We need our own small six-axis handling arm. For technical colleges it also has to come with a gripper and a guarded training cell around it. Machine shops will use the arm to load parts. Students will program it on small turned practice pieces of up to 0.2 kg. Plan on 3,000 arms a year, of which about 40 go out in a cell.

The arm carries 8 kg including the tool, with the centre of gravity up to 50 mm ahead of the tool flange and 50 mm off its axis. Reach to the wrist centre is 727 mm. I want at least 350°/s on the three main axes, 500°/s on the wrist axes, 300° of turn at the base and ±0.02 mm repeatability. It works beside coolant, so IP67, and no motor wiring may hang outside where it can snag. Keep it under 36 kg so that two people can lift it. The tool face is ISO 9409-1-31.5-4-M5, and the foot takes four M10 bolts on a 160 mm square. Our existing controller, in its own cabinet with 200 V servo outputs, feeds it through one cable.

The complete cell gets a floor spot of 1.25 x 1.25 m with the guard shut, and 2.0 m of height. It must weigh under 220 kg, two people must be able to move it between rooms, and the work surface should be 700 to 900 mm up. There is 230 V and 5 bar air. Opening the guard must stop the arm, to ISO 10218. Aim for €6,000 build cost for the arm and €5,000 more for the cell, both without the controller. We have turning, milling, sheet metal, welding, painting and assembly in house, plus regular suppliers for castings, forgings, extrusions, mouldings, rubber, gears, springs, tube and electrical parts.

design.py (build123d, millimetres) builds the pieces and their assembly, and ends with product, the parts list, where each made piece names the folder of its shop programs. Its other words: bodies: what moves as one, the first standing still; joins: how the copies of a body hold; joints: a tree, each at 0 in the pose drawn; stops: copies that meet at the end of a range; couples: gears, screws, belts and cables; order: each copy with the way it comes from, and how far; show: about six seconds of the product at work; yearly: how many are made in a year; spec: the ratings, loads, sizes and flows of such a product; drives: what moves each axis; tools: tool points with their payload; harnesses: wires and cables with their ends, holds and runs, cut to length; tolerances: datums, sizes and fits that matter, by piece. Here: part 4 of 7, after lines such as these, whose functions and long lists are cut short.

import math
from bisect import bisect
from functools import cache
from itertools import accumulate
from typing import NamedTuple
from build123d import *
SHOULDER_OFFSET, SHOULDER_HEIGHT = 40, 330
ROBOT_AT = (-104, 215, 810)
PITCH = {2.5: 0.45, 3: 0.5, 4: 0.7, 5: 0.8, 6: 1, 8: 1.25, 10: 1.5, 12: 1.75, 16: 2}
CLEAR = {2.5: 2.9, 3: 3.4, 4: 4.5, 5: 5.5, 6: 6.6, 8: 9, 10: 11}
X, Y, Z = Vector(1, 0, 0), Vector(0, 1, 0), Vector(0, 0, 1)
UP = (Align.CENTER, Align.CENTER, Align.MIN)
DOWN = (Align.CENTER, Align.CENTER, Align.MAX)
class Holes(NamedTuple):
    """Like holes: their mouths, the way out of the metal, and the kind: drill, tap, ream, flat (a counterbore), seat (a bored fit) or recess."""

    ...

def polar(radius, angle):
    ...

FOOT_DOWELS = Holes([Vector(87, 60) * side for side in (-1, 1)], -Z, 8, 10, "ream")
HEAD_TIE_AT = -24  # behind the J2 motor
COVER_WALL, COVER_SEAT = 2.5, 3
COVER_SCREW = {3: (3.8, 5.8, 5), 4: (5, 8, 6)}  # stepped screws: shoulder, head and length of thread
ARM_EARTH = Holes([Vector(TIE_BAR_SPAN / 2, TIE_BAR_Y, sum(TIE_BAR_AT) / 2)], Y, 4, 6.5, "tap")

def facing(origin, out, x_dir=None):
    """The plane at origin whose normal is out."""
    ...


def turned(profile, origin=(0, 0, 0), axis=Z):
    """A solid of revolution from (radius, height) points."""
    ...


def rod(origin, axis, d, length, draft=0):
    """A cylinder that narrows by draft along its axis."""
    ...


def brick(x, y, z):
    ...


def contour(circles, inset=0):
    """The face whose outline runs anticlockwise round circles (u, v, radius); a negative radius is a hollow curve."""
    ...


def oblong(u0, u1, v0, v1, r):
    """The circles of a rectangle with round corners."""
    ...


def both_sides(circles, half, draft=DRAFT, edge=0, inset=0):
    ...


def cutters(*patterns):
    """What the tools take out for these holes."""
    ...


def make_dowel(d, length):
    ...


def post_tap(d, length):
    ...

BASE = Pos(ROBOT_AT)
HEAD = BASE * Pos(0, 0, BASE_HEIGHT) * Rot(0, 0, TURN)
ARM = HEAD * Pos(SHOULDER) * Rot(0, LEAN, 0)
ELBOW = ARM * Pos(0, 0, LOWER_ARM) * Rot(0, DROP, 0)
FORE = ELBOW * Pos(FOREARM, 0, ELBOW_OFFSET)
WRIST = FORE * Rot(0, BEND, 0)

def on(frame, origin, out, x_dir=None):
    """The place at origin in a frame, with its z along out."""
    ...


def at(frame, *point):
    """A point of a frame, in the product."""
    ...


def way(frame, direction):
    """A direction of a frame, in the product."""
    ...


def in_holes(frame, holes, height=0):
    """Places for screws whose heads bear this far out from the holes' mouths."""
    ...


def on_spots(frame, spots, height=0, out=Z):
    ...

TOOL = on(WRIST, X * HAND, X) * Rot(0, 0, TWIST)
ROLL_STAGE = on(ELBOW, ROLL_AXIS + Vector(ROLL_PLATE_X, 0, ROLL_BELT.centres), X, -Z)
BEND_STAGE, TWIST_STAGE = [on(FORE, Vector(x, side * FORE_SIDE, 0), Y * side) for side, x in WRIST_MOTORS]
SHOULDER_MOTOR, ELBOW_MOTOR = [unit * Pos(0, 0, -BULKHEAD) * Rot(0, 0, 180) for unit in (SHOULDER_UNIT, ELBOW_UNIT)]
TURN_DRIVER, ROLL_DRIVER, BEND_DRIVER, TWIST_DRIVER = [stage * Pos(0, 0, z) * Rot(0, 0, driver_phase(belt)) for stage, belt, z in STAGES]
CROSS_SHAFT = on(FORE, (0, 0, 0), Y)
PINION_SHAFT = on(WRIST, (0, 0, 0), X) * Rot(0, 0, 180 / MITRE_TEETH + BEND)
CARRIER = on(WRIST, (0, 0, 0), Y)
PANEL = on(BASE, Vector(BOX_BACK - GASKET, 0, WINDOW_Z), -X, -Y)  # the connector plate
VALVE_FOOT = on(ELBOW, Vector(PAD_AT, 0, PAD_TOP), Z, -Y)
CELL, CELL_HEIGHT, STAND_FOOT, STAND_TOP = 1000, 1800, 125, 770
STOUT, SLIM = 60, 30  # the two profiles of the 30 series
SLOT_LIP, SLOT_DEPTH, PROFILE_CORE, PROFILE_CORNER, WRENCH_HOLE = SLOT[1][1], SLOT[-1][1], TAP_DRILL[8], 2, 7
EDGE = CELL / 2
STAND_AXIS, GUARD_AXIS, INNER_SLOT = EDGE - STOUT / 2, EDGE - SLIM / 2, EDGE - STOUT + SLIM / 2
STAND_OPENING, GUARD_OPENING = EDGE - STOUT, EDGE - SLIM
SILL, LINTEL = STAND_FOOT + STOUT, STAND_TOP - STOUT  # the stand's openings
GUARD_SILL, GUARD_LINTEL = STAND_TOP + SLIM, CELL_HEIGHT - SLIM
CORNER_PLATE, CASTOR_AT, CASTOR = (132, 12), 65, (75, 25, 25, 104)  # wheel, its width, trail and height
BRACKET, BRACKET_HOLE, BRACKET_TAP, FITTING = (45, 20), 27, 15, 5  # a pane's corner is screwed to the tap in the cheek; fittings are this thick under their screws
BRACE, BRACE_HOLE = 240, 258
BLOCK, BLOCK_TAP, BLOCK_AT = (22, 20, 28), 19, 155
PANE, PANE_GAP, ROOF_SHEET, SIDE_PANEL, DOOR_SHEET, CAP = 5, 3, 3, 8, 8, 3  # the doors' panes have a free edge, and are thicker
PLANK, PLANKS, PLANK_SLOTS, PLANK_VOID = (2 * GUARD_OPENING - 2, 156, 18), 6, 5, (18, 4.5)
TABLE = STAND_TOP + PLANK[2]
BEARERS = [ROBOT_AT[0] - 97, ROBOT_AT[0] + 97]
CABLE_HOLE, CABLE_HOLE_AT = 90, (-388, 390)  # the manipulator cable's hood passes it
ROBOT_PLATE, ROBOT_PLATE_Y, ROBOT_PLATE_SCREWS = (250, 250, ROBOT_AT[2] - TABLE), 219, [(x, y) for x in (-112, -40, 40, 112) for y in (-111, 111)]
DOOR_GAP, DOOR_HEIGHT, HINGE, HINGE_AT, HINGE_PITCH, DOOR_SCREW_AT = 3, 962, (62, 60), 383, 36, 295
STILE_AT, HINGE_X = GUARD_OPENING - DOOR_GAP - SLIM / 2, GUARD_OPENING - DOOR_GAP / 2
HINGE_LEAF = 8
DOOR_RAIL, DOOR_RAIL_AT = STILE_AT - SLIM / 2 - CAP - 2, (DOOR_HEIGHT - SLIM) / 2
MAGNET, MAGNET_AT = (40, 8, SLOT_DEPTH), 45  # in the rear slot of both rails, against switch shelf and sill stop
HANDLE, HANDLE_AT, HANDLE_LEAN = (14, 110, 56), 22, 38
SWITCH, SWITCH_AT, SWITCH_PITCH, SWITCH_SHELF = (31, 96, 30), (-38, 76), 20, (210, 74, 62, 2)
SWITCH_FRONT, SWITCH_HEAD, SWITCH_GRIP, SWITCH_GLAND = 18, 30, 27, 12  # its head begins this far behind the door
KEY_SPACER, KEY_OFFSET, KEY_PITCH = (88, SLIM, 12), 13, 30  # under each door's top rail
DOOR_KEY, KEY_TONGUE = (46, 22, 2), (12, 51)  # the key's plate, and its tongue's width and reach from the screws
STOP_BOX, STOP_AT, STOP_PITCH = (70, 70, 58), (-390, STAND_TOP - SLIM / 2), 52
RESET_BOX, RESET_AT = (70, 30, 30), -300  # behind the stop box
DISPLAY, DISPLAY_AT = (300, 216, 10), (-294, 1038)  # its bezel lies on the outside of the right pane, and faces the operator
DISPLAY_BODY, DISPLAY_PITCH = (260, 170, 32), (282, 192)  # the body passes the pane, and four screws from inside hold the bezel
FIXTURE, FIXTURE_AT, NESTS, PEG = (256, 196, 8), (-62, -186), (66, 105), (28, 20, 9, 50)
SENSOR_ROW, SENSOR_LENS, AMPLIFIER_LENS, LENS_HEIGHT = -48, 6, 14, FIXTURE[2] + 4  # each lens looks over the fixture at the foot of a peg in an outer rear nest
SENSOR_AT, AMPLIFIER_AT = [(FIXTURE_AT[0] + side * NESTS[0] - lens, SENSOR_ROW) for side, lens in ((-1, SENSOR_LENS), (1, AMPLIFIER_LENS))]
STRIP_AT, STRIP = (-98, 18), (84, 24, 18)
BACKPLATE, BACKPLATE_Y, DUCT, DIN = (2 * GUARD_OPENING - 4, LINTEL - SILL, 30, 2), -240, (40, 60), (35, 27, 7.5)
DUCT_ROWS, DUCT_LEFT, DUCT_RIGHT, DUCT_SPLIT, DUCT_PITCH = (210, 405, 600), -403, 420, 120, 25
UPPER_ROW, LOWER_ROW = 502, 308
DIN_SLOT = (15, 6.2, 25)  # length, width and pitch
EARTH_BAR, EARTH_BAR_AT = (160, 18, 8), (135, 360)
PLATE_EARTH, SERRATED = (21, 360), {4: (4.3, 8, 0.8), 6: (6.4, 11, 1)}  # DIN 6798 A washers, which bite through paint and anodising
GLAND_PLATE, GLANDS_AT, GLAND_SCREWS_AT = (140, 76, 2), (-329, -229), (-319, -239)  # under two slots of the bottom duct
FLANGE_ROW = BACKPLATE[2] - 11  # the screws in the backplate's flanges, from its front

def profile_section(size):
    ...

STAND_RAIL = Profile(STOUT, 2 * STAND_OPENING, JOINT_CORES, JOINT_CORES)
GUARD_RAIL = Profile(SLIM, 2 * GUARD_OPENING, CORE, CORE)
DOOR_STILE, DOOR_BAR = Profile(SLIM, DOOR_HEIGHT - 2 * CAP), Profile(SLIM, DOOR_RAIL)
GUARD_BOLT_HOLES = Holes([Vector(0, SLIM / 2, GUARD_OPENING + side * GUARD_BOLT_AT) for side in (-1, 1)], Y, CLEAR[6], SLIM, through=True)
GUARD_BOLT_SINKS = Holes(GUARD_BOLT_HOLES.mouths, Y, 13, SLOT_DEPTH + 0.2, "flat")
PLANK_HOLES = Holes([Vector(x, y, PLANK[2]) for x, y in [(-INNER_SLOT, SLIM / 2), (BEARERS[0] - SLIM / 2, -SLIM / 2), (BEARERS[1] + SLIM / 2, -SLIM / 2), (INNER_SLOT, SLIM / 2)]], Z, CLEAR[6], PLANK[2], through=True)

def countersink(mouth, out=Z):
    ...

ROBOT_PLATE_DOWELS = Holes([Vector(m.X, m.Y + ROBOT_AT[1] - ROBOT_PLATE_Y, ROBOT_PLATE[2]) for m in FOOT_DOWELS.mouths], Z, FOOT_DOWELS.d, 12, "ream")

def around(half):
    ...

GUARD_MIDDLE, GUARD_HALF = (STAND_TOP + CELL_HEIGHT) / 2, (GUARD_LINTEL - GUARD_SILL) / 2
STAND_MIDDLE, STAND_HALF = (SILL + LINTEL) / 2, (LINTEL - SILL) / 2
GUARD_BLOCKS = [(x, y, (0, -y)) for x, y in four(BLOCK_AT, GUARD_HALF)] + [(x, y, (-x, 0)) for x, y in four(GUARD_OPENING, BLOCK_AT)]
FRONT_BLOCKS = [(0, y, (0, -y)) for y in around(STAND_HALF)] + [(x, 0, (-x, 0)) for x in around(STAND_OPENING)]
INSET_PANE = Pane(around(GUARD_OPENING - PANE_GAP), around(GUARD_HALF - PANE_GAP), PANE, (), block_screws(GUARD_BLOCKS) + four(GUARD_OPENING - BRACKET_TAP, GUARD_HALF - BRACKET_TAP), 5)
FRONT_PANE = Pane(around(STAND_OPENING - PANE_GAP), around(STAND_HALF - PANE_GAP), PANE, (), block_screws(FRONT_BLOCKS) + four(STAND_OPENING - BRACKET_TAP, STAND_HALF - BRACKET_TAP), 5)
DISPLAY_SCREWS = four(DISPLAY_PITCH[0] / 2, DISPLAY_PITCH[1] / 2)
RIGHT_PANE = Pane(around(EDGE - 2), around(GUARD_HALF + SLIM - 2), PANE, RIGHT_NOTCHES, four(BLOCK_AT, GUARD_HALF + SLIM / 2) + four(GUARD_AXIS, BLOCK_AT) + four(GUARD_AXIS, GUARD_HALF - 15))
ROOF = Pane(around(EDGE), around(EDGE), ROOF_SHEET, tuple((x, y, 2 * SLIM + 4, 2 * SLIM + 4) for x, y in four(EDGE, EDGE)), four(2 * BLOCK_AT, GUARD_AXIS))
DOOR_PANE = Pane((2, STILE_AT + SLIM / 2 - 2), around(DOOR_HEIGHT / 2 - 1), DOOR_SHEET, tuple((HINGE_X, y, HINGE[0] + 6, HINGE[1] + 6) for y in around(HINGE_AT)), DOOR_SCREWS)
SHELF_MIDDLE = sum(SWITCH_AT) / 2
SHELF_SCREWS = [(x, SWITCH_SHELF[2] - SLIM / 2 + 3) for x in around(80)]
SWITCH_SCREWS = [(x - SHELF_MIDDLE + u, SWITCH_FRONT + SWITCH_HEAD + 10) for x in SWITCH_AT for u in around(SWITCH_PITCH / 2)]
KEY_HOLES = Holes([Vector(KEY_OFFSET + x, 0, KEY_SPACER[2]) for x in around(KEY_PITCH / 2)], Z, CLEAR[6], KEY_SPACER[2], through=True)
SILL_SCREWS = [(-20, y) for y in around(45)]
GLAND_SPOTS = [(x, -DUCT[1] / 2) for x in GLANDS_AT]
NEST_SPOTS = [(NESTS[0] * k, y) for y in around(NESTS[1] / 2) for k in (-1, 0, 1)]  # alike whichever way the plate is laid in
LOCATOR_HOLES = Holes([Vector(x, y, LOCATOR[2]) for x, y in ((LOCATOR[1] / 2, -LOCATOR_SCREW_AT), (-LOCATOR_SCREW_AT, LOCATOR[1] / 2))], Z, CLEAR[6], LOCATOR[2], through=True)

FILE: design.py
BRACKET_THREADS = [Holes([Vector(BRACKET_TAP, side * BRACKET[1] / 2, BRACKET_TAP)], Y * side, 5, 6, "tap") for side in (-1, 1)]


def make_corner_bracket():
    leg, width = BRACKET
    with BuildPart() as bracket:
        with BuildSketch(Plane.XZ):
            Polygon((0, 0), (leg, 0), (leg, 8), (8, leg), (0, leg), align=None)
        extrude(amount=width / 2, both=True)
        add(brick((FITTING, leg), around(width / 2 - 3), (FITTING, leg)), mode=Mode.SUBTRACT)
        add(rod(BRACKET_THREADS[0].mouths[0], Y, 10, width))
        add([rod(X * BRACKET_HOLE, Z, CLEAR[6], FITTING), rod(Z * BRACKET_HOLE, X, CLEAR[6], FITTING), *cutters(*BRACKET_THREADS)], mode=Mode.SUBTRACT)
    return bracket.part


def make_brace():
    reach = BRACE - SLIM / math.sqrt(2)
    with BuildPart() as brace:
        extrude(facing((reach / 2, 0, reach / 2), Z - X, Y) * profile_section(SLIM), BRACE, both=True)
        add(brick((FITTING, BRACE), around(SLIM), (FITTING, BRACE)), mode=Mode.INTERSECT)
        foot = (BRACE - 50, BRACE_HOLE + 11)
        add([brick(foot, around(SLIM / 2), (0, FITTING)), brick((0, FITTING), around(SLIM / 2), foot)])
        add([rod(X * BRACE_HOLE, Z, CLEAR[6], FITTING), rod(Z * BRACE_HOLE, X, CLEAR[6], FITTING)], mode=Mode.SUBTRACT)
    return brace.part


BLOCK_THREAD = Holes([Vector(0, BLOCK[1] / 2, BLOCK_TAP)], Y, 5, 4.5, "tap", True)


def make_panel_block():
    with BuildPart() as block:
        Box(*BLOCK, align=UP)
        with Locations((0, 0, BLOCK[2])):
            CounterBoreHole(CLEAR[6] / 2, 5.5, BLOCK[2] - FITTING)
        add(cutters(BLOCK_THREAD), mode=Mode.SUBTRACT)
    return block.part


def make_end_cap():
    with BuildPart() as cap:
        with BuildSketch():
            RectangleRounded(SLIM, SLIM, PROFILE_CORNER)
        extrude(amount=CAP)
        Cylinder(PROFILE_CORE / 2 + 0.02, 8, align=DOWN)
    return cap.part


def make_cable_bush():
    """It lines the hole in the table; slits let its barb give way."""
    r, under = CABLE_HOLE / 2 - 0.1, -PLANK[2] - 0.2
    with BuildPart() as bush:
        add(turned([(r - 1.4, 2), (r + 3, 2), (r + 3, 0), (r, 0), (r, under), (r + 0.6, under), (r - 0.4, under - 3), (r - 1.4, under - 3)]))
        with Locations((0, 0, -4)), PolarLocations(r, 8):
            Box(6, 1.5, PLANK[2], align=DOWN, mode=Mode.SUBTRACT)
    return bush.part


def make_p_clip(bore, width, band, foot, screw):
    """Its screw is the origin; the cable runs along y."""
    r = bore / 2
    with BuildPart() as clip:
        with BuildSketch(Plane.XZ):
            with Locations((foot, r + band)):
                Circle(r + band)
            with Locations((-width / 2, 0)):
                Rectangle(foot + width / 2, 2 * band, align=Align.MIN)
            with Locations((foot, r + band)):
                Circle(r, mode=Mode.SUBTRACT)
        extrude(amount=width / 2, both=True)
        Hole(CLEAR[screw] / 2)
    return clip.part


DIAMOND_PLAY = 0.04


def make_diamond_pin():
    """Its head is relieved along x, toward the round dowel, and bears on two narrow lands."""
    d, shank = FOOT_DOWELS.d, ROBOT_PLATE_DOWELS.depth
    with BuildPart() as pin:
        add(make_dowel(d + 0.015, shank))
        with BuildSketch(Plane.XY.offset(shank - 1)):
            Circle((d - DIAMOND_PLAY) / 2)
            Polygon((3, 0), (0, d * 0.66), (-3, 0), (0, -d * 0.66), align=None, mode=Mode.INTERSECT)
        extrude(amount=21 - shank)
    return pin.part


def make_reset_button():
    with BuildPart() as button:
        add(turned([(0, 0), (12, 0), (12, 5), (10, 6), (9, 6), (9, 9), (0, 9)], Z * RESET_BOX[2]))
    return button.part


def make_door_magnet():
    with BuildPart() as magnet:
        Box(*MAGNET, align=DOWN)
    return magnet.part


LEG_STUD = STAND_FOOT + 12


def make_levelling_foot():
    with BuildPart() as foot:
        add(turned([(0, 0), (29, 0), (29, 8), (14, 17), (8, 17), (8, LEG_STUD), (0, LEG_STUD)]))
        for z in (21, 36):
            with BuildSketch(Plane.XY.offset(z)):
                RegularPolygon(12, 6, major_radius=False, rotation=z)
            extrude(amount=13)
    return foot.part


def make_castor_fork():
    wheel, width, trail, height = CASTOR
    axle = wheel / 2 - height
    with BuildPart() as fork:
        Cylinder(6, 12, align=UP)
        Cylinder(27, 18, align=DOWN)
        add(both_sides([(trail, axle, 11), (22, -15, 3), (-22, -15, 3)], width / 2 + 5, 0) - brick((-99, 99), around(width / 2 + 2), (-199, -18)))
        add(rod((trail, -width / 2 - 9, axle), Y, 10, width + 18))
    return fork.part


def make_castor_wheel():
    wheel, width, trail, height = CASTOR
    with BuildPart() as tyre:
        add(turned([(5, -width / 2 - 2), (12, -width / 2 - 2), (12, -6), (26, -6), (28, -width / 2), (wheel / 2 - 3, -width / 2), (wheel / 2, -8), (wheel / 2, 8), (wheel / 2 - 3, width / 2), (28, width / 2), (26, 6), (12, 6), (12, width / 2 + 2), (5, width / 2 + 2)], (trail, 0, wheel / 2 - height), Y))
    return tyre.part


HINGE_SCREWS = [(GUARD_AXIS - HINGE_X, y) for y in around(HINGE_PITCH / 2)]


def make_hinge_leaf(fixed):
    """The pin lies along y, HINGE_LEAF above the face; the fixed leaf, on +x, has the pin and the outer knuckles."""
    (width, length), side, knuckle = HINGE, 1 if fixed else -1, HINGE[1] / 6
    spans = [(-length / 2, -knuckle - 0.1), (knuckle + 0.1, length / 2)] if fixed else [around(knuckle)]
    with BuildPart() as leaf:
        with BuildSketch():
            add(contour(oblong(*sorted((side * (HINGE_LEAF + 0.3), side * width / 2)), *around(length / 2), 2)))
        extrude(amount=HINGE_LEAF)
        for low, high in spans:
            add([rod((0, low, HINGE_LEAF), Y, 2 * HINGE_LEAF - 0.4, high - low), brick(sorted((0, side * (HINGE_LEAF + 1))), (low, high), (0.5, HINGE_LEAF))])
        add(rod((0, -length / 2, HINGE_LEAF), Y, 5 if fixed else 5.06, length), mode=Mode.ADD if fixed else Mode.SUBTRACT)
        for x, y in HINGE_SCREWS:
            add(countersink((side * x, y, HINGE_LEAF)) + rod((side * x, y, -2), Z, CLEAR[6], HINGE_LEAF), mode=Mode.SUBTRACT)
    return leaf.part


HANDLE_TAPS = Holes([Y * y for y in around(HANDLE[1] / 2)], -Z, 5, 9, "tap")


def make_handle():
    d, pitch, reach = HANDLE
    x, z = polar(reach, 90 - HANDLE_LEAN)
    with BuildPart() as handle:
        with BuildLine() as path:
            FilletPolyline((0, -pitch / 2, -1), (0, -pitch / 2, 12), (x, -pitch / 2, z), (x, pitch / 2, z), (0, pitch / 2, 12), (0, pitch / 2, -1), radius=13)
        with BuildSketch(Plane((0, -pitch / 2, -1))):
            Circle(d / 2)
        sweep(path=path.wire())
        split(bisect_by=Plane.XY)
        add(cutters(HANDLE_TAPS), mode=Mode.SUBTRACT)
    return handle.part


def make_screwed_box(size, spots, d, grip=None):
    """A box or bar that stands on z = 0, with sunk screw holes if grip is given."""
    with BuildPart() as box:
        Box(*size, align=UP)
        chamfer(box.edges().filter_by(Axis.Z), 1)
        with Locations([(x, 0, size[2]) for x in spots]):
            CounterBoreHole(CLEAR[d] / 2, 0.95 * d, size[2] - grip) if grip else Hole(CLEAR[d] / 2)
    return box.part


def make_door_switch():
    """It stands on z = 0 with its screws on the x axis; the key enters its head from +y."""
    width, length, height = SWITCH
    front, key = SWITCH_HEAD + 10, KEY_SPACER[2] + DOOR_KEY[2] / 2 - 1
    with BuildPart() as switch:
        add(brick(around(width / 2), (front - length, front), (0, height)))
        chamfer(switch.edges().filter_by(Axis.Y), 1)
        with Locations([(x, 0, height) for x in around(SWITCH_PITCH / 2)]):
            CounterBoreHole(CLEAR[4] / 2, 3.8, height - SWITCH_GRIP)
        seam = (front - SWITCH_HEAD - 1, front - SWITCH_HEAD)
        add(brick(around(width), seam, (1, height)) - brick(around(width / 2 - 1), seam, (0, height - 1)), mode=Mode.SUBTRACT)
        add(brick(around(KEY_TONGUE[0] / 2 + 4), (front - 22, front), (key - 2.5, key + 2.5)), mode=Mode.SUBTRACT)
        add(brick(around(width / 2 - 2), (front - length + 2, -8), (height, height + 1.5)))  # the lid and its screw
        add(rod((0, front - length + 8, height), Z, 6, 3))
        with BuildSketch(facing((0, front - length, height / 2), -Y)):  # gland
            RegularPolygon(10, 6, major_radius=False)
        extrude(amount=5)
        add(rod((0, front - length, height / 2), -Y, 15, SWITCH_GLAND))
    return switch.part


def make_door_key():
    """It lies on z = 0 with its screws on the x axis; the switch's cam takes the window in its tongue."""
    (width, depth, t), (tongue, reach) = DOOR_KEY, KEY_TONGUE
    with BuildPart() as key:
        with BuildSketch():
            RectangleRounded(width, depth, 2)
            add(contour(oblong(*around(tongue / 2), -reach, 0, 2)))
            with GridLocations(KEY_PITCH, 0, 2, 1):
                Circle(CLEAR[6] / 2, mode=Mode.SUBTRACT)
            with Locations((0, 7 - reach)):
                Rectangle(tongue - 6, 6, mode=Mode.SUBTRACT)
        extrude(amount=t)
    return key.part


SENSOR, AMPLIFIER, SENSOR_SET = (22, 20, 22), (36, 20, 16), -20  # both stand this far in front of their screws


def sensor_lug():
    return make_screwed_box((16, 2 * -SENSOR_SET - 10, FITTING), [0], 6)


def make_peg_sensor():
    width, depth, height = SENSOR
    with BuildPart() as sensor:
        with Locations((0, SENSOR_SET)):
            Box(*SENSOR, align=UP)
        chamfer(sensor.edges().filter_by(Axis.Z), 1.5)
        add(sensor_lug())
        add(rod((SENSOR_LENS, SENSOR_SET - depth / 2, LENS_HEIGHT), Y, 4, 0.5), mode=Mode.SUBTRACT)  # lens
        for x in around(width / 4):  # the screws of its cap
            add(rod((x, SENSOR_SET, height), Z, 6, 2.5) - brick((x - 0.5, x + 0.5), around(99), (height + 1.3, 99)))
        add(rod((-width / 2, SENSOR_SET + depth / 4, height / 2), -X, 6, 5))
    return sensor.part


def make_amplifier():
    width, depth, height = AMPLIFIER
    front = SENSOR_SET - depth / 2
    with BuildPart() as amplifier:
        with Locations((0, SENSOR_SET)):
            Box(*AMPLIFIER, align=UP)
        chamfer(amplifier.faces().sort_by(Axis.Z)[-1].edges(), 1.5)
        add(sensor_lug())
        add(brick((-12, 10), (front, front + 0.8), (4, 12)), mode=Mode.SUBTRACT)  # display
        add(rod((AMPLIFIER_LENS, front, LENS_HEIGHT), Y, 4, 1.5), mode=Mode.SUBTRACT)  # lens
        add([rod((x, SENSOR_SET, height), Z, 5, 1.5) for x in (-10, 0, 10)])  # keys
        add(rod((-width / 2, SENSOR_SET, height / 2), -X, 6, 5))
    return amplifier.part


def make_earth_bar():
    length, _, height = EARTH_BAR
    with BuildPart() as bar:
        add(make_screwed_box(EARTH_BAR, around(length / 2 - 7), 4))
        with Locations([(11 * (k - 5.5), 6 * (-1) ** k, height) for k in range(12)]):
            Cylinder(2.7, 2.5, align=UP)
            with Locations((0, 0, 2.5)):
                Box(1, 6, 2, mode=Mode.SUBTRACT)
    return bar.part


def make_stop_box():
    with BuildPart() as box:
        with BuildSketch():
            RectangleRounded(*STOP_BOX[:2], 5)
        extrude(amount=STOP_BOX[2])
        chamfer(box.faces().sort_by(Axis.Z)[-1].edges(), 2)
        with Locations([(x, 0, STOP_BOX[2]) for x in around(STOP_PITCH / 2)]):
            CounterBoreHole(CLEAR[6] / 2, 5.6, STOP_BOX[2] - FITTING)
        Cylinder(15, STOP_BOX[2] + 8, align=UP)
        add(rod((0, 0, 20), Y, 18, STOP_BOX[1] / 2 + 16))  # gland
        add([turned([(10, -0.6), (11, -0.6), (11, 0), (10, 0)], (side * STOP_BOX[0] / 2, 0, STOP_BOX[2] / 2), X * side) for side in (-1, 1)], mode=Mode.SUBTRACT)  # knock-outs
    return box.part


def make_stop_button():
    with BuildPart() as button:
        add(turned([(0, 0), (11, 0), (11, 10), (20, 12), (20, 24), (16, 28), (0, 30)], Z * (STOP_BOX[2] + 8)))
    return button.part


DISPLAY_TAPS = Holes([Vector(x, y, 0) for x, y in DISPLAY_SCREWS], -Z, 4, 5.5, "tap")


def make_display():
    """The back of its bezel lies on z = 0, and the screen looks along +z."""
    width, height, depth = DISPLAY
    with BuildPart() as display:
        with BuildSketch():
            RectangleRounded(width, height, 4)
        extrude(amount=depth)
        with BuildSketch():
            RectangleRounded(*DISPLAY_BODY[:2], 4)
        extrude(amount=-DISPLAY_BODY[2])
        add(brick(around(width / 2 - 8), (18 - height / 2, height / 2 - 8), (depth - 0.8, depth)), mode=Mode.SUBTRACT)
        add(cutters(DISPLAY_TAPS), mode=Mode.SUBTRACT)
    return display.part


def make_terminal_strip():
    length, width, height = STRIP
    with BuildPart() as strip:
        add(make_screwed_box((length + 30, width, FITTING), around(length / 2 + 8), 6))
        Box(*STRIP, align=UP)
        with Locations((0, 0, height)), GridLocations(10, width - 8, 8, 2):  # barriers, and a screw between each two
            Box(8.5, 12, 20, mode=Mode.SUBTRACT)
        with Locations((0, 0, height - 10)), GridLocations(10, width - 8, 8, 2):
            Cylinder(3.3, 3, align=UP)
    return strip.part


@cache
def make_duct(length):
    """A slotted duct with its lid, along x; the plate is z = 0."""
    width, height = DUCT
    with BuildPart() as duct:
        add(brick((0, length), around(width / 2), (0, height)))
        add(brick((0, length), around(width / 2 - 1.5), (1.5, height - 1.5)), mode=Mode.SUBTRACT)
        with Locations((length / 2, 0, height / 2 + 1)), GridLocations(DUCT_PITCH, 0, int(length // DUCT_PITCH), 1):
            Box(15, 2 * width, height - 16, mode=Mode.SUBTRACT)
    return duct.part


def make_din_rail(length):  # IEC 60715, 35 x 7.5
    width, hat, height = DIN
    side = [(hat / 2, 0), (hat / 2, height - 1), (width / 2, height - 1), (width / 2, height), (hat / 2 - 1, height), (hat / 2 - 1, 1)]
    with BuildPart() as rail:
        with BuildSketch(Plane.YZ):
            Polygon(*side, *[(-y, z) for y, z in side[::-1]], align=None)
        extrude(amount=length)
        with Locations((8, 0), (length - 8, 0)):
            Hole(CLEAR[4] / 2)
        with BuildSketch(), Locations((length / 2, 0)), GridLocations(DIN_SLOT[2], 0, length // DIN_SLOT[2] - 1, 1):
            SlotOverall(*DIN_SLOT[:2])
        extrude(amount=height, mode=Mode.SUBTRACT)
    return rail.part


class Module(NamedTuple):
    """A device on a rail: width, height and depth, the height of its raised front, its ways across, and where its copies sit."""

    width: float
    height: float
    depth: float
    front: float
    ways: int
    row: float
    places: tuple

    def terminal(self, way_, side):
        """The mouth of a terminal, in the upper (1) or lower (-1) face."""
        return Vector(self.width * ((way_ + 0.5) / self.ways - 0.5), side * self.height / 2, min(self.depth - 22, 34))


BREAKER = Module(49, 96, 64, 50, 2, UPPER_ROW, (-349, -299, -249))
SUPPLY = Module(38, 88, 92, 62, 3, UPPER_ROW, (-198, -149))
SAFETY_RELAY = Module(45, 76, 108, 46, 8, UPPER_ROW, (-62,))
RELAY_BANK = Module(108, 72, 58, 32, 8, UPPER_ROW, (50,))
PLC_SUPPLY = Module(54, 104, 104, 100, 3, UPPER_ROW, (224,))
PLC = Module(27.5, 104, 104, 100, 4, UPPER_ROW, (266, 294, 322, 350, 378))
TERMINALS = Module(440, 44, 44, 10, 44, LOWER_ROW, (-152,))
IO_UNIT = Module(80, 54, 48, 20, 8, LOWER_ROW, (222, 308))
HUB = Module(28, 104, 76, 100, 2, LOWER_ROW, (370,))
PORT_PITCH, PORT_DEPTH = 18, 3
MODULES = [BREAKER, SUPPLY, SAFETY_RELAY, RELAY_BANK, PLC_SUPPLY, PLC, TERMINALS, IO_UNIT, HUB]

def module_case(module, barriers=False):
    """The case with its hooks for the rail; each terminal's screw sits in a round well, or between barriers."""
    width, height, depth, front, ways = module[:5]
    rail, face, shoulder = DIN[0] / 2, DIN[2], depth - (4 if barriers else 8)
    with BuildPart() as body:
        add([brick(around(width / 2), around(height / 2), (face, shoulder)), brick(around(width / 2), around(front / 2), (face, depth))])
        hook = [(rail + 0.1, face), (rail + 0.1, face - 1.05), (rail - 0.6, face - 1.05), (rail + 0.1, 2), (rail + 1.3, 2), (rail + 1.3, face)]
        for side in (1, -1):
            with BuildSketch(Plane.YZ):
                Polygon(*[(side * y, z) for y, z in hook[::side]], align=None)
            extrude(amount=width / 2 - 1, both=True)
            add(brick(around(width), sorted((side * (rail + 1.3), side * (rail + 2.3))), (face, face + 12)), mode=Mode.SUBTRACT)
        if front < height - 20:
            d, floor = min(width / ways - 1.6, 11), shoulder - (11 if barriers else 4)
            with Locations((0, 0, floor)), GridLocations(width / ways, (height + front) / 2 + 2 * barriers, ways, 2):
                Box(d, (height - front) / 2, 12, align=UP, mode=Mode.SUBTRACT) if barriers else Cylinder(d / 2, 12, align=UP, mode=Mode.SUBTRACT)
                Cylinder(0.38 * d, 3, align=UP)
    return body.part


def sunk(module, x, y, deep=0.8):
    """A window or seam in a device's front."""
    return brick(x, y, (module.depth - deep, module.depth + 1))


def top_vents(module, count):
    pitch, top = module.width / (count + 1), module.height / 2
    return [brick((x - 1, x + 1), (top - 1.5, top), (46, module.depth - 22)) for x in (pitch * (k + 1) - module.width / 2 for k in range(count))]


def make_breaker():
    width, height, depth, front = BREAKER[:4]
    with BuildPart() as breaker:
        add(module_case(BREAKER))
        add([sunk(BREAKER, around(6), (-9, 15), 3), sunk(BREAKER, (10, 22), (-20, 4))], mode=Mode.SUBTRACT)
        with Locations((0, 3, depth - 3)):  # toggle
            Box(9, 7, 26, rotation=(-20, 0, 0))
        add([rod((-15, y, depth), Z, d, 1.5) for y, d in ((-12, 6), (12, 4))])  # test button and trip indicator
        add([brick(around(1), sorted((side * (front / 2 + 3), side * height)), (depth - 14, depth)) for side in (-1, 1)], mode=Mode.SUBTRACT)  # between the poles
    return breaker.part


def make_supply():
    width, _, depth = SUPPLY[:3]
    with BuildPart() as supply:
        add(module_case(SUPPLY, True))
        add([sunk(SUPPLY, around(width / 2 - 3), (-16, 27)), rod((8, -24, depth), -Z, 6, 2), *top_vents(SUPPLY, 6)], mode=Mode.SUBTRACT)  # label, trimmer and vents
        add(rod((-8, -24, depth), Z, 3, 1))
        with Locations([(x, y, z) for x in around(width / 2) for y in (-28, 0, 28) for z in (38, 62)]):
            Box(2, 16, 14, mode=Mode.SUBTRACT)
    return supply.part


def make_safety_relay():
    width, _, depth, front = SAFETY_RELAY[:4]
    with BuildPart() as relay:
        add(module_case(SAFETY_RELAY))
        add([sunk(SAFETY_RELAY, (-12, width / 2 - 2), around(front / 2 - 3)), *top_vents(SAFETY_RELAY, 6)], mode=Mode.SUBTRACT)
        add([rod((-17, y, depth), Z, 3, 1) for y in (0, 7, 14)])  # lamps
    return relay.part


def make_relay_bank():
    width, _, depth, front, ways = RELAY_BANK[:5]
    with BuildPart() as bank:
        add(module_case(RELAY_BANK, True))
        with Locations((0, 0, depth)), GridLocations(width / ways, 0, ways, 1):  # plug-in relays, each with its test lever
            Box(width / ways - 1.5, front - 3, 24, align=UP)
            with Locations((0, 6, 24)):
                Box(5, 8, 1.5, align=UP)
    return bank.part


def plc_case(module):
    """Its front slopes back at the top."""
    top, depth = module.height / 2, module.depth
    with BuildPart() as case:
        add(module_case(module))
        with BuildSketch(Plane.YZ):
            Polygon((top - 8, depth), (top, depth - 16), (top, depth), align=None)
        extrude(amount=module.width, both=True, mode=Mode.SUBTRACT)
        add(top_vents(module, round(module.width / 7)), mode=Mode.SUBTRACT)
    return case.part


def make_plc_supply():
    half = PLC_SUPPLY.width / 2
    with BuildPart() as supply:
        add(plc_case(PLC_SUPPLY))
        add([sunk(PLC_SUPPLY, around(half), (28, 29), 1.5), sunk(PLC_SUPPLY, (half - 6, half), (-14, 2), 2.5), sunk(PLC_SUPPLY, (6 - half, 16 - half), (34, 39))], mode=Mode.SUBTRACT)  # its door, finger notch and lamp
    return supply.part


def ports(module):
    return [sunk(module, around(7), (y - 7, y + 7), PORT_DEPTH) for y in (PORT_PITCH * (k - 1.5) for k in range(4))]


def make_plc_module():
    with BuildPart() as unit:
        add(plc_case(PLC))
        add([*ports(PLC), sunk(PLC, around(10), (37, 42))], mode=Mode.SUBTRACT)
    return unit.part


def make_terminal_row():
    width, height, depth, front = TERMINALS[:4]
    with BuildPart() as row:
        add(module_case(TERMINALS, True))
        add(sunk(TERMINALS, around(width / 2 - 1), around(front / 2 - 1)), mode=Mode.SUBTRACT)  # marker strip
        for side in (-1, 1):  # end clamps
            add([brick(sorted((side * width / 2, side * (width / 2 + 8))), around(height / 2 - 4), (DIN[2], depth - 10)), rod((side * (width / 2 + 4), 0, depth - 10), Z, 6, 3)])
    return row.part


def make_io_unit():
    width, height, depth, front = IO_UNIT[:4]
    with BuildPart() as unit:
        add(module_case(IO_UNIT, True))
        add([sunk(IO_UNIT, (x - 4, x + 4), around(front / 2 - 2)) for x in (IO_UNIT.terminal(k, 1).X for k in range(IO_UNIT.ways))], mode=Mode.SUBTRACT)  # markers
        add([brick(sorted((side * width / 2, side * (width / 2 + 2))), around(height / 2 + 2), (DIN[2], depth + 2)) for side in (-1, 1)])  # end cheeks
    return unit.part


def make_network_switch():
    with BuildPart() as hub:
        add(module_case(HUB))
        add(ports(HUB), mode=Mode.SUBTRACT)
        add([rod((x, 42, HUB.depth), Z, 3, 1) for x in around(5)])  # lamps
        with Locations([(x, 0, 40) for x in around(HUB.width / 2)]), GridLocations(0, 8, 1, 8):
            Box(2, 3, 30, mode=Mode.SUBTRACT)
    return hub.part


# ================================================================== where the cell's pieces stand
WORLD = Location()
SIDES = [Rot(0, 0, 90 * k) for k in range(4)]  # front, right, rear and left, each drawn as the front
CORNERS = [side * Rot(0, 0, -90) for side in SIDES]


def wall(side, inset, z):
    """Seen from outside: x to the right, y up, z outward."""
    return on(side, Vector(0, inset - EDGE, z), -Y, X)


def rail_place(side, profile, z, up=1):
    return on(side, Vector(-profile.length / 2, profile.size / 2 - EDGE, z), X, Y * up)


def joint_screws(place, profile):
    """Blind joints: each head hangs behind the lips of a post's slot."""
    return [seat for taps in profile.taps for seat in in_holes(place, taps, SLOT_LIP)]


def bracket_seats(places, reach=BRACKET_HOLE):
    return [seat for place in places for seat in (on(place, X * reach, Z, X), on(place, Z * reach, X, Z))]


def raised(seats, height):
    return [seat * Pos(0, 0, height) for seat in seats]


def block_places(frame, blocks):
    return [on(frame, Vector(x, y, -BLOCK[1] / 2), Vector(out).normalized(), Z.cross(Vector(out).normalized())) for x, y, out in blocks]


def pane_seats(frame, pane, along):
    return [on(frame, Vector(x, y, 0), Z, along(x, y)) for x, y in pane.screws]


STAND_POSTS = [corner * Pos(STAND_AXIS, STAND_AXIS, STAND_FOOT) for corner in CORNERS]
STAND_RAILS = [rail_place(side, STAND_RAIL, z, up) for z, up in ((SILL - STOUT / 2, 1), (LINTEL + STOUT / 2, -1)) for side in SIDES]
BEARER_PLACES = [on(WORLD, Vector(x, -STAND_OPENING, LINTEL + STOUT / 2), Y) for x in BEARERS]
CORNER_PLATES = raised(STAND_POSTS, -CORNER_PLATE[1])
CASTORS = [plate * Pos(-CASTOR_AT, -CASTOR_AT, 0) * Rot(0, 0, 225) for plate in CORNER_PLATES]
GUARD_POSTS = [corner * Pos(GUARD_AXIS, GUARD_AXIS, STAND_TOP) for corner in CORNERS]
GUARD_SILLS, GUARD_RAILS = [[rail_place(side, GUARD_RAIL, z) for side in SIDES] for z in (GUARD_SILL - SLIM / 2, GUARD_LINTEL + SLIM / 2)]
GUARD_BOLTS = [seat for sill in GUARD_SILLS for seat in in_holes(sill, GUARD_BOLT_SINKS, -GUARD_BOLT_SINKS.depth)]
STAND_BRACKETS = [on(WORLD, Vector(x * STAND_OPENING, -GUARD_AXIS, z), Z * up, -X * x) for x in (-1, 1) for z, up in ((SILL, 1), (LINTEL, -1))]
BEARER_BRACKETS = [on(WORLD, Vector(x + out * STOUT / 2, y * STAND_OPENING, z), X * out, -Y * y) for z in (LINTEL + SLIM / 2, STAND_TOP - SLIM / 2) for x in BEARERS for out in (-1, 1) for y in (-1, 1)]  # four at each end
GUARD_BRACKETS = [on(side, Vector(x * GUARD_OPENING, -GUARD_AXIS, z), Z * up, -X * x) for side in SIDES[1:] for z, up in ((GUARD_SILL, 1), (GUARD_LINTEL, -1)) for x in (-1, 1)]
BRACKETS = STAND_BRACKETS + BEARER_BRACKETS + GUARD_BRACKETS
BRACES = [on(WORLD, Vector(x * STAND_OPENING, -INNER_SLOT, LINTEL), -Z, -X * x) for x in (-1, 1)]
BLOCK_FACE = (SLIM - BLOCK[1]) / 2
INSET_WALLS, FRONT_WALL = [wall(side, BLOCK_FACE, GUARD_MIDDLE) for side in SIDES[2:]], wall(SIDES[0], BLOCK_FACE, STAND_MIDDLE)
RIGHT_WALL, ROOF_PLACE = wall(SIDES[1], 0, GUARD_MIDDLE), Pos(0, 0, CELL_HEIGHT)
STAND_WALLS = [wall(side, (SLIM + SIDE_PANEL) / 2, STAND_MIDDLE) for side in SIDES[1:]]
BLOCKS = block_places(FRONT_WALL, FRONT_BLOCKS) + [place for frame in INSET_WALLS for place in block_places(frame, GUARD_BLOCKS)]
INSET_SEATS = on_spots(FRONT_WALL, FRONT_PANE.screws, PANE) + [seat for frame in INSET_WALLS for seat in on_spots(frame, INSET_PANE.screws, PANE)]
PLANK_PLACES = [Pos(0, PLANK[1] * (k - (PLANKS - 1) / 2), STAND_TOP) for k in range(PLANKS)]
ROBOT_PLATE_AT, FIXTURE_PLACE = Pos(ROBOT_AT[0], ROBOT_PLATE_Y, TABLE), Pos(*FIXTURE_AT, TABLE)
BASE_PINS = [on(ROBOT_PLATE_AT, m - Z * ROBOT_PLATE_DOWELS.depth, Z, FOOT_DOWELS.mouths[0]) for m in ROBOT_PLATE_DOWELS.mouths]
LOCATORS = [FIXTURE_PLACE * Pos(x * FIXTURE[0] / 2, y * FIXTURE[1] / 2) * Rot(0, 0, 90 * k) for k, (x, y) in enumerate(((1, 1), (-1, 1), (-1, -1), (1, -1)))]
PEGS = on_spots(FIXTURE_PLACE, NEST_SPOTS[:3])
SENSOR_PLACE, AMPLIFIER_PLACE, STRIP_PLACE = [Pos(*spot, TABLE) for spot in (SENSOR_AT, AMPLIFIER_AT, STRIP_AT)]
STOP_PLACE, DISPLAY_PLACE = wall(SIDES[1], 0, STOP_AT[1]) * Pos(STOP_AT[0], 0, 0), wall(SIDES[1], -PANE, DISPLAY_AT[1]) * Pos(DISPLAY_AT[0], 0, 0)
RESET_PLACE = STOP_PLACE * Pos(RESET_AT - STOP_AT[0], 0, 0)
SILL_STOP_AT = on(WORLD, Vector(0, -GUARD_OPENING, TABLE), Z, -Y)
GLAND_PLATE_AT = Pos(0, BACKPLATE_Y, SILL - GLAND_PLATE[2])
GLANDS = on_spots(GLAND_PLATE_AT, GLAND_SPOTS, 0, -Z)
SHELF = Pos(SHELF_MIDDLE, -GUARD_OPENING, GUARD_LINTEL + SLIM / 2 - SHELF_SCREWS[0][1])
SWITCHES = [on(SHELF, Vector(x - SHELF_MIDDLE, SWITCH_SCREWS[0][1], 0), -Z) for x in SWITCH_AT]
BACKPLATE_AT, CABINET = on(WORLD, Vector(0, BACKPLATE_Y, STAND_MIDDLE), Y, -X), on(WORLD, Y * BACKPLATE_Y, -Y, X)
DUCTS = {  # start, length and turn
    "side": (DUCT_LEFT - DUCT[0] / 2, DUCT_ROWS[0] - DUCT[0] / 2, DUCT_ROWS[2] - DUCT_ROWS[0] + DUCT[0], 90),
    "top": (DUCT_LEFT, DUCT_ROWS[2], DUCT_SPLIT + DUCT[0] - DUCT_LEFT, 0),
    "short": (DUCT_SPLIT + DUCT[0] / 2, DUCT_ROWS[1] + DUCT[0] / 2, DUCT_ROWS[2] - DUCT_ROWS[1] - DUCT[0], 90),
    "middle": (DUCT_LEFT, DUCT_ROWS[1], DUCT_RIGHT - DUCT_LEFT, 0),
    "bottom": (DUCT_LEFT, DUCT_ROWS[0], DUCT_RIGHT - DUCT_LEFT, 0),
}
DUCT_PLACES = {name: CABINET * Pos(x, z, 0) * Rot(0, 0, turn) for name, (x, z, _, turn) in DUCTS.items()}


def module_places(module):
    return [CABINET * Pos(x, module.row, 0) for x in module.places]


# the left door is the right one turned upside down; z is outward, and the frame's front is z = 0
DOORS = [wall(SIDES[0], 0, GUARD_MIDDLE) * Rot(0, 0, turn) for turn in (0, 180)]
STILES = [on(door, Vector(STILE_AT, -DOOR_STILE.length / 2, -SLIM / 2), Y) for door in DOORS]
DOOR_BARS = [on(door, Vector(STILE_AT - SLIM / 2, y, -SLIM / 2), -X) for door in DOORS for y in around(DOOR_RAIL_AT)]
DOOR_BRACKETS = [on(door, Vector(STILE_AT - SLIM / 2, y * (DOOR_RAIL_AT - SLIM / 2), -SLIM / 2), -Y * y, -X) for door in DOORS for y in (-1, 1)]
DOOR_CAPS = [cap for k, stile in enumerate(STILES) for cap in (stile * Rot(180, 0, 0), stile * Pos(0, 0, DOOR_STILE.length), *raised(DOOR_BARS[2 * k : 2 * k + 2], DOOR_RAIL))]
HINGES = [door * Pos(HINGE_X, y, 0) for door in DOORS for y in around(HINGE_AT)]
KEY_SPACERS = [on(WORLD, Vector(x - KEY_OFFSET, -GUARD_AXIS, GUARD_MIDDLE + DOOR_RAIL_AT - SLIM / 2), -Z) for x in SWITCH_AT[::-1]]
DOOR_KEYS = [spacer * Pos(KEY_OFFSET, 0, KEY_SPACER[2]) for spacer in KEY_SPACERS]

# every place where a screw goes into a slot nut
PLANK_SEATS = [on(plank, m - Z * PLANK[2], Z, Y) for plank in PLANK_PLACES for m in PLANK_HOLES.mouths]
PLATE_SEATS = on_spots(ROBOT_PLATE_AT, ROBOT_PLATE_SCREWS)
LOCATOR_SEATS = [on(WORLD, seat.position, Z) for block in LOCATORS for seat in on_spots(block, LOCATOR_HOLES.mouths)]
TABLE_SEATS = [SENSOR_PLACE, AMPLIFIER_PLACE, *on_spots(STRIP_PLACE, [(x, 0) for x in around(STRIP[0] / 2 + 8)])]
STOP_SEATS, RESET_SEATS = [on_spots(place, [(x, 0) for x in around(STOP_PITCH / 2)]) for place in (STOP_PLACE, RESET_PLACE)]
FITTING_SEATS = bracket_seats(BRACKETS) + bracket_seats(BRACES, BRACE_HOLE) + BLOCKS + TABLE_SEATS + STOP_SEATS + RESET_SEATS
BACKPLATE_SEATS = [on(WORLD, Vector(x, BACKPLATE_Y + FLANGE_ROW, z), Z * up, Y) for z, up in ((SILL, 1), (LINTEL, -1)) for x in around(INNER_SLOT)]
SHELF_SEATS = [on(SHELF, Vector(x, 0, z), Y) for x, z in SHELF_SCREWS]
RIGHT_SEATS, ROOF_SEATS = pane_seats(RIGHT_WALL, RIGHT_PANE, lambda x, y: Y if abs(x) > BLOCK_AT else X), pane_seats(ROOF_PLACE, ROOF, lambda x, y: X)
POST_HINGE_SEATS, DOOR_HINGE_SEATS = [[on(place, Vector(side * x, y, 0), Z, Y) for place in HINGES for x, y in HINGE_SCREWS] for side in (1, -1)]
DOOR_PANE_SEATS = [seat for door in DOORS for seat in pane_seats(door, DOOR_PANE, lambda x, y: Y if x == STILE_AT else X)]
DOOR_FITTING_SEATS, KEY_SEATS = bracket_seats(DOOR_BRACKETS), [seat for spacer in KEY_SPACERS for seat in on_spots(spacer, KEY_HOLES.mouths)]
SILL_SEATS = [on(WORLD, seat.position, Z) for seat in on_spots(SILL_STOP_AT, SILL_SCREWS)]
GUARD_SEATS = [on(sill, m - Y * SLIM, Y, Z) for sill in GUARD_SILLS for m in GUARD_BOLT_HOLES.mouths]
BOND_SEATS = [on(WORLD, Vector(-230, 420, TABLE), Z), on(WORLD, Vector(-STAND_OPENING, -40, LINTEL + SLIM / 2), X), on(WORLD, Vector(260, GUARD_AXIS, GUARD_SILL), Z)]  # table, stand and guard
CLIP_SEAT = on(WORLD, Vector(-330, STAND_OPENING, SILL - SLIM / 2), -Y, X)
FRAME_NUTS = PLANK_SEATS + PLATE_SEATS + LOCATOR_SEATS + FITTING_SEATS + BACKPLATE_SEATS + SHELF_SEATS + RIGHT_SEATS + ROOF_SEATS + POST_HINGE_SEATS + SILL_SEATS + GUARD_SEATS + BOND_SEATS + [CLIP_SEAT]
EARTH_SEATS = [*in_holes(ARM, ARM_EARTH), CABINET * Pos(PLATE_EARTH)]  # lower arm and backplate
DOOR_NUTS = sorted(DOOR_HINGE_SEATS + DOOR_PANE_SEATS + DOOR_FITTING_SEATS + KEY_SEATS, key=lambda seat: seat.position.X < 0)

# ================================================================== the product
BLUE, CASTING = "#1d55b4 paint", "aluminium A356"
SERVO_400 = "AC servo motor 400 W 200 V, 1.27 N m, 6500 rpm, with 24 V brake and capacitor-backed absolute encoder in a die-cast cap"
SERVO_600 = "flat AC servo motor 600 W 200 V, 1.9 N m, 6500 rpm, with shaft oil seal, 24 V brake and capacitor-backed absolute encoder in a die-cast cap"
SERVO_300 = "AC servo motor 300 W 200 V, 0.95 N m, 7000 rpm, with shaft oil seal, 24 V brake and capacitor-backed absolute encoder in a die-cast cap"
SERVO_100 = "AC servo motor 100 W 200 V, 0.32 N m, 8500 rpm, with 24 V brake and capacitor-backed absolute encoder"
TURN_REDUCER = "strain wave reducer, hollow hat unit 32, 50 to 1, 99 N m, with crossed roller bearing"
SHOULDER_REDUCER = "strain wave reducer, flat cup unit 32, 100 to 1, 151 N m mean and 233 peak, sealed and oil-filled for 7000 rpm, with crossed roller bearing"
ELBOW_REDUCER = "strain wave reducer, high-torque cup unit 20, 80 to 1, 61 N m mean and 96 peak, sealed and oil-filled for 10000 rpm, with crossed roller bearing"
ROLL_REDUCER = "strain wave reducer, hollow hat unit 17, 50 to 1, 21 N m, with crossed roller bearing"
BEND_REDUCER = "strain wave reducer, flat flanged unit 17 with input shaft, 80 to 1, 19 N m mean and 29 peak, sealed and oil-filled for 10000 rpm, with crossed roller bearing"
TWIST_REDUCER = "strain wave reducer, flat cup unit 17, 50 to 1, 18 N m mean and 23 peak, sealed and oil-filled for 10000 rpm, with crossed roller bearing"
PARALLEL_GRIPPER = "parallel gripper with twin air cylinder, 16 mm bore, 32 mm stroke, 90 N at 5 bar, jaws coupled by rack and pinion, with two speed controllers and two reed switches, 24 V 10 mA"


def each(name, count, first=1):
    return [f"{name}-{k}" for k in range(first, first + count)]


def bought(what, material, finish, grams, *taps, **more):
    threads = [{"male": False, "d": h.d, "pitch": PITCH[h.d], "from": list(m), "to": list(m - h.out * h.depth)} for h in taps for m in h.mouths]
    return {"bought": what, "material": material, "finish": finish, "grams": grams, **({"threads": threads} if threads else {}), **more}


def outer_thread(d, pitch, length):
    return {"male": True, "d": d, "pitch": pitch, "from": [0, 0, 0], "to": [0, 0, -length]}


def cover_screw(d, grams):
    shoulder, _, thread = COVER_SCREW[d]
    turns = {**outer_thread(d, PITCH[d], COVER_SEAT + thread), "from": [0, 0, -COVER_SEAT]}
    return bought(f"stepped socket screw M{d} x {thread}, shoulder {shoulder} x {COVER_SEAT}", "steel", "zinc steel", grams, threads=[turns])


def flanged_screw(d, length, grams):
    return bought(f"button head screw with collar ISO 7380-2 M{d} x {length}", "steel", "zinc steel", grams, threads=[outer_thread(d, PITCH[d], length)])


def post_threads(d, length, stud):
    return [outer_thread(d, PITCH[d], -stud), {**inner_thread(d, PITCH[d], post_tap(d, length).depth - length), "from": [0, 0, -length]}]


def inner_thread(d, pitch, length):
    return {"male": False, "d": d, "pitch": pitch, "from": [0, 0, 0], "to": [0, 0, length]}


def hinge(name, fixed, moves, frame, axis=Z, limits=None, now=0):
    """limits are the axis's own, and now is where it stands."""
    joint = {"name": name, "type": "hinge", "on": fixed, "moves": moves, "at": at(frame, 0, 0, 0), "axis": way(frame, axis)}
    return {**joint, "range": [end - now for end in limits]} if limits else joint


def put(copies, frame=None, side=Z, travel=60):
    """A step of the order: the copies come from that side of the frame."""
    copies = [copies] if isinstance(copies, str) else copies
    return {"put": copies, "from": way(frame, side), "travel": travel} if frame else {"put": copies}


def led_in(copy, frame, *moves):
    """A step whose way out is several moves in the frame."""
    return {"put": [copy], "path": [way(frame, move) for move in moves]}


def threaded(copy):
    return {"put": [copy], "in_place": "threaded"}


def group(name, *steps):
    return {"group": name, "steps": list(steps)}


def motor_parts(name, k=1):
    return [f"{name} {part}-{k}" for part in ("stator", "brake", "encoder", "rotor")]


def reducer_parts(axis, seal=False):
    return [f"{axis} {part}-1" for part in ("reducer housing", "crossed rollers", "flexspline", "wave generator") + ("oil seal",) * seal]


def rings(name, k=1):
    return [f"{name} inner ring-{k}", f"{name} outer ring-{k}"]


def mitre_shaft_steps(k, frame, between):
    """between goes on after the first bearing, and keeps the outer rings apart."""
    return [put(f"Mitre shaft-{k}"), put(rings("Shaft bearing", 2 * k - 1), frame, Z, 40), put(between, frame, Z, 40), put(rings("Shaft bearing", 2 * k), frame, Z, 40), put(f"Shaft circlip-{k}", frame, Z, 30)]


def mitre_gear_steps(k, frame):
    return [put(f"Mitre gear-{k}", frame, -Z, 20), put(f"Gear set screw-{k}", frame, X, 12)]


def wrist_motor_steps(k, stage, driver):
    """Motor k with its pulley, on the plate that is already there."""
    pulley = "J4 motor pulley-1" if k == 1 else f"Wrist pulley-{k - 1}"
    screwed = [put(each("J4 motor screw", 2), stage, -Z, 90)] if k == 1 else [put(each("Wrist motor screw", 2, 2 * k - 3), stage, -Z, 90), put(each("Wrist motor nut", 2, 2 * k - 3), stage, Z, 10)]
    return [put(motor_parts("Wrist motor", k), stage, -Z, 20), *screwed, put(pulley, stage, Z, 15), put(f"Pulley set screw-{k}", driver, X, 20)]


# Screws and nuts that bear on metal go in with thread locker, but none that touches a moulded cover; plugs take thread sealant; covers, plates and the flanges of the J2 and J3 motors a bead of liquid gasket
# The belts of J1 and J4 slide on to the hollow pulleys, which have no flanges; their plates' screws are reached behind the bottom plate and the elbow cover
# The belts of J5 and J6 go over their pulleys' flanges while the motor is still loose and leans toward the wrist
ARM_ORDER = [
    group("pinion", *mitre_shaft_steps(2, PINION_SHAFT, "Bearing spacer-1"), *mitre_gear_steps(2, PINION_SHAFT)),
    group("carrier", *mitre_shaft_steps(1, CROSS_SHAFT, "Bearing carrier-1"), put(rings("J5 bearing"), CARRIER, -Z, 40), *mitre_gear_steps(1, CROSS_SHAFT)),
    group("J4 motor", put("J4 motor plate-1"), put("Long tie bracket-2", ROLL_STAGE, -Z, 10), put(each("Elbow tie screw", 2), ROLL_STAGE, Z, 10), *wrist_motor_steps(1, ROLL_STAGE, ROLL_DRIVER)),
    group("J5 motor", put("Wrist motor plate-1"), put("Tension screw-1", BEND_STAGE, -X, 12), *wrist_motor_steps(2, BEND_STAGE, BEND_DRIVER)),
    group("J6 motor", put("Wrist motor plate-2"), put("Tension screw-2", TWIST_STAGE, -X, 12), *wrist_motor_steps(3, TWIST_STAGE, TWIST_DRIVER)),
    group("tool flange", put("Tool flange-1"), put("Flange dowel-1", TOOL, -Z, 15)),
    group(
        "forearm",
        put("Forearm-1"), put("J4 guide tube-1", FORE, -X, 80), led_in("Tie bracket-2", FORE, X * 24, Z * 14, Y * 80), put(each("Forearm tie screw", 2), FORE, -X),
        put("Tension pin-1", FORE, -Y, 20), put("Tension pin-2", FORE, Y, 20),
        put("Wrist body-1", FORE, X, 100), put(each("J5 dowel", 2), FORE, -Y, 35), put(reducer_parts("J5", True), FORE, -Y, 40), put(each("J5 housing screw", 8), FORE, -Y, 15), put(each("J5 output screw", 8), FORE, Y, 80),
        put("@carrier", FORE, Y, 45), put(each("Carrier screw", 4), FORE, Y, 25), put("@pinion", WRIST, X, 50),
        put("J6 O-ring-1", WRIST, X, 20), put(reducer_parts("J6", True), WRIST, X, 30), put(each("J6 housing screw", 6), WRIST, X, 35), put("J6 hub screw-1", WRIST, X, 25), put("J6 oil plug-1", WRIST, X, 10),
        put("Grease plug-1", WRIST, Z, 10), put("@tool flange", WRIST, X, 15), put(each("Flange screw", 6), WRIST, X, 25),
        put("Wrist pulley-3", FORE, -Y, 15), put("Wrist pulley-4", FORE, Y, 15), put(each("Pulley set screw", 2, 4), FORE, X, 15),
        put(reducer_parts("J4"), FORE, -X, 80), put(each("J4 ring screw", 8), FORE, -X, 50), put("J4 pulley-1", FORE, -X, 30), put(each("J4 pulley screw", 4), FORE, -X, 35), put("J4 lip seal-1", FORE, -X, 50),
    ),
    group("J3 motor", put(motor_parts("J3 motor")), put("Motor key-2", ELBOW_MOTOR, X, 10), put("Axis bracket-2", ELBOW, Y, 10), put(each("Axis bracket screw", 2, 3), ELBOW, Y, 35)),
    group(
        "upper arm",
        put("Elbow housing-1"), put("@forearm", ELBOW, X, 50), put(each("J4 deck screw", 6), ELBOW, -X, 140), put(each("J4 spacer", 3), ELBOW, -X, 130),
        put("@J3 motor", ELBOW, Y, 150), put(each("J3 motor screw", 4), ELBOW, Y, 140), put("J3 O-ring-1", ELBOW, -Y, 30), put(reducer_parts("J3", True), ELBOW, -Y, 40), put(each("J3 housing screw", 8), ELBOW, -Y, 45),
        put("Hub screw-2", ELBOW, -Y, 35), put("Oil plug-2", ELBOW, -Y, 15),
        put("@J4 motor", ELBOW, -X, 130), threaded("J4 belt-1"), put(each("J4 plate screw", 3), ELBOW, -X, 140),
    ),
    group("J2 motor", put(motor_parts("J2 motor")), put("Motor key-1", SHOULDER_MOTOR, X, 10), put("Axis bracket-1", HEAD, Y, 10), put(each("Axis bracket screw", 2), HEAD, Y, 35)),
    group(
        "head",
        put("Turning head-1"), put("J1 guide tube-1", HEAD, -Z, 110), led_in("Long tie bracket-1", HEAD, Z * 3, Vector(SHOULDER_OFFSET - HEAD_TIE_AT, 20), Z * 75, Y * 120), put(each("Head tie screw", 2), HEAD, -Z, 30),
        put(reducer_parts("J1"), HEAD, -Z, 110), put(each("J1 ring screw", 8), HEAD, -Z), put("Stop dog-1", HEAD, -Z, 40), put(each("Stop dog screw", 4), HEAD, -Z),
        put("J1 pulley-1", HEAD, -Z, 50), put(each("J1 pulley screw", 6), HEAD, -Z),
        put("@J2 motor", HEAD, Y, 150), put(each("J2 motor screw", 4), HEAD, Y, 140), put("J2 O-ring-1", HEAD, -Y, 30), put(reducer_parts("J2", True), HEAD, -Y, 45), put(each("J2 housing screw", 12), HEAD, -Y, 50),
        put("Hub screw-1", HEAD, -Y, 35), put("Oil plug-1", HEAD, -Y, 15),
    ),
    group(
        "J1 motor",
        put("J1 motor plate-1"), put("Tie bracket-1", BASE, -Z, 10), put(each("Base tie screw", 2), BASE, Z, 12),
        put(motor_parts("J1 motor"), BASE, -Z, 30), put(each("J1 motor screw", 4), BASE, -Z, 110), put("J1 motor pulley-1", BASE, Z, 20), put("J1 set screw-1", TURN_DRIVER, X, 20), threaded("J1 belt-1"),
    ),
    group(
        "cable half",
        put("Lower arm cable half-1"), put(rings("J2 bearing"), ARM, -Y, 80), put(rings("J3 bearing"), ARM, -Y, 80), put(each("Web dowel", 2), ARM, -Y, 20), put(each("Tie bar", 2), ARM, Y, 25), put(each("Tie bar screw", 4), ARM, Y, 25),
        put("Earth washer-1", ARM, Y, 20), put("Earth screw-1", ARM, Y, 25),
    ),
    group(
        "connector plate",
        put("Connector plate-1"), put("Robot socket-1", PANEL, Z, 10), put(each("Robot socket screw", 4), PANEL, Z, 30), put(each("Robot socket nut", 4), PANEL, -Z, 10),
        put(["User socket-1", *each("Air union", 2)], PANEL, Z, 15), put(["User socket nut-1", *each("Air union nut", 2)], PANEL, -Z, 15),
        put(each("Board spacer", 2), PANEL, -Z, 10), put("Battery board-1", PANEL, -Z, 10), put(each("Board screw", 2), PANEL, -Z, 15),
        put("Battery clip-1", PANEL, -Z, 10), put("Encoder battery-1", PANEL, -Y, 30), put("Battery clip screw-1", PANEL, -Z, 20),
    ),
    group("elbow cover", put("Elbow cover-1"), put(["User socket-2", *each("Air union", 2, 3)], ELBOW, -X, 15), put(["User socket nut-2", *each("Air union nut", 2, 3)], ELBOW, X, 30)),
    group(
        "arm",
        put("Base-1"), put("Tolerance ring-1", BASE, Z, 40), put("Stop ring-1", BASE, Z, 40), put("J1 lip seal-1", BASE, Z, 15), put("@head", BASE, Z, 100), put(each("J1 deck screw", 8), BASE, -Z, 190), put(each("J1 spacer", 4), BASE, -Z, 170),
        put("@J1 motor", BASE, -Z, 150), put(each("J1 plate screw", 4), BASE, -Z, 180),
        put("Lower arm drive half-1", ARM, -Y, 30), put(each("J2 output screw", 10), ARM, -Y, 25), put("@upper arm", ARM, Y, 30), put(each("J3 output screw", 8), ARM, -Y, 25),
        put("@cable half", ARM, Y, 30), put(each("Web screw", 6), ARM, -Y, 120),
        put("@J5 motor", FORE, -Y, 100), threaded("J5 belt-1"), put(each("Wrist plate screw", 3), FORE, -Y, 15),
        put("@J6 motor", FORE, Y, 100), threaded("J6 belt-1"), put(each("Wrist plate screw", 3, 4), FORE, Y, 15),
        put("Blank plate-1", FORE, Z, 10), put(each("Blank plate screw", 4), FORE, Z, 12),
        put("Connector gasket-1", PANEL, Z, 10), put("@connector plate", PANEL, Z, 30), put(each("Connector plate screw", 6), PANEL, Z, 15),
        put("@elbow cover", ELBOW, -X, 20), put(each("Elbow cover screw", 4), ELBOW, -X, 35), put("Head cover-1", HEAD, -X, 10), put(each("Head cover screw", 4), HEAD, -X, 15),
        put("Bottom plate-1", BASE, -Z, 15), put(each("Bottom screw", 8), BASE, -Z, 15),
        put("Arm cover-1", ARM, Y, 15), put(each("Arm cover screw", 12), ARM, Y, 20),
        put("Arm cover-2", ARM, -Y, 15), put(each("Arm cover screw", 12, 13), ARM, -Y, 20),
        put("Zero plug-1", FORE, -Y, 15), put("Forearm cover-2", FORE, -Y, 20), put(each("Forearm cover screw", 10), FORE, -Y, 25),
        put("Forearm cover-1", FORE, Y, 20), put(each("Forearm cover screw", 10, 11), FORE, Y, 25),
    ),
]

TOOL_ORDER = [
    group("valves", put("Valve bracket-1"), put("Valve block-1", VALVE_FOOT, -Y, 100), put(each("Valve screw", 4), VALVE_FOOT, -Z, 12)),
    group("adapter", put("Gripper adapter-1"), put("Adapter dowel-1", TOOL, -Z, 15)),
    *[group(f"finger {k}", put(f"Finger-{k}"), put(each("Finger dowel", 2, 2 * k - 1), TOOL, -Z, 15)) for k in (1, 2)],
    put("Robot plug-1", PANEL, Z, 20), put("User plug-1", PANEL, Z, 15), put(["User plug-2", *each("Hose elbow", 2)], ELBOW, -X, 15),
    put("@valves", ELBOW, Z, 20), *[led_in(screw, ELBOW, Z * 15, Y * side * 60) for screw, side in zip(each("Valve bracket screw", 2), (-1, 1))],
    put("Conduit holder-1", FORE, Z, 10), put(each("Conduit holder screw", 2), FORE, Z, 15),
    put("@adapter", TOOL, Z, 15), put(each("Adapter screw", 4), TOOL, Z, 25),
    put(["Gripper body-1", *each("Gripper jaw", 2), *each("Jaw switch", 2)], TOOL, Z, 15), put(each("Gripper screw", 4), TOOL, Z, 45), put("@finger 1", TOOL, Z, 10), put("@finger 2", TOOL, Z, 10), put(each("Finger screw", 4), TOOL, Z, 50),
]
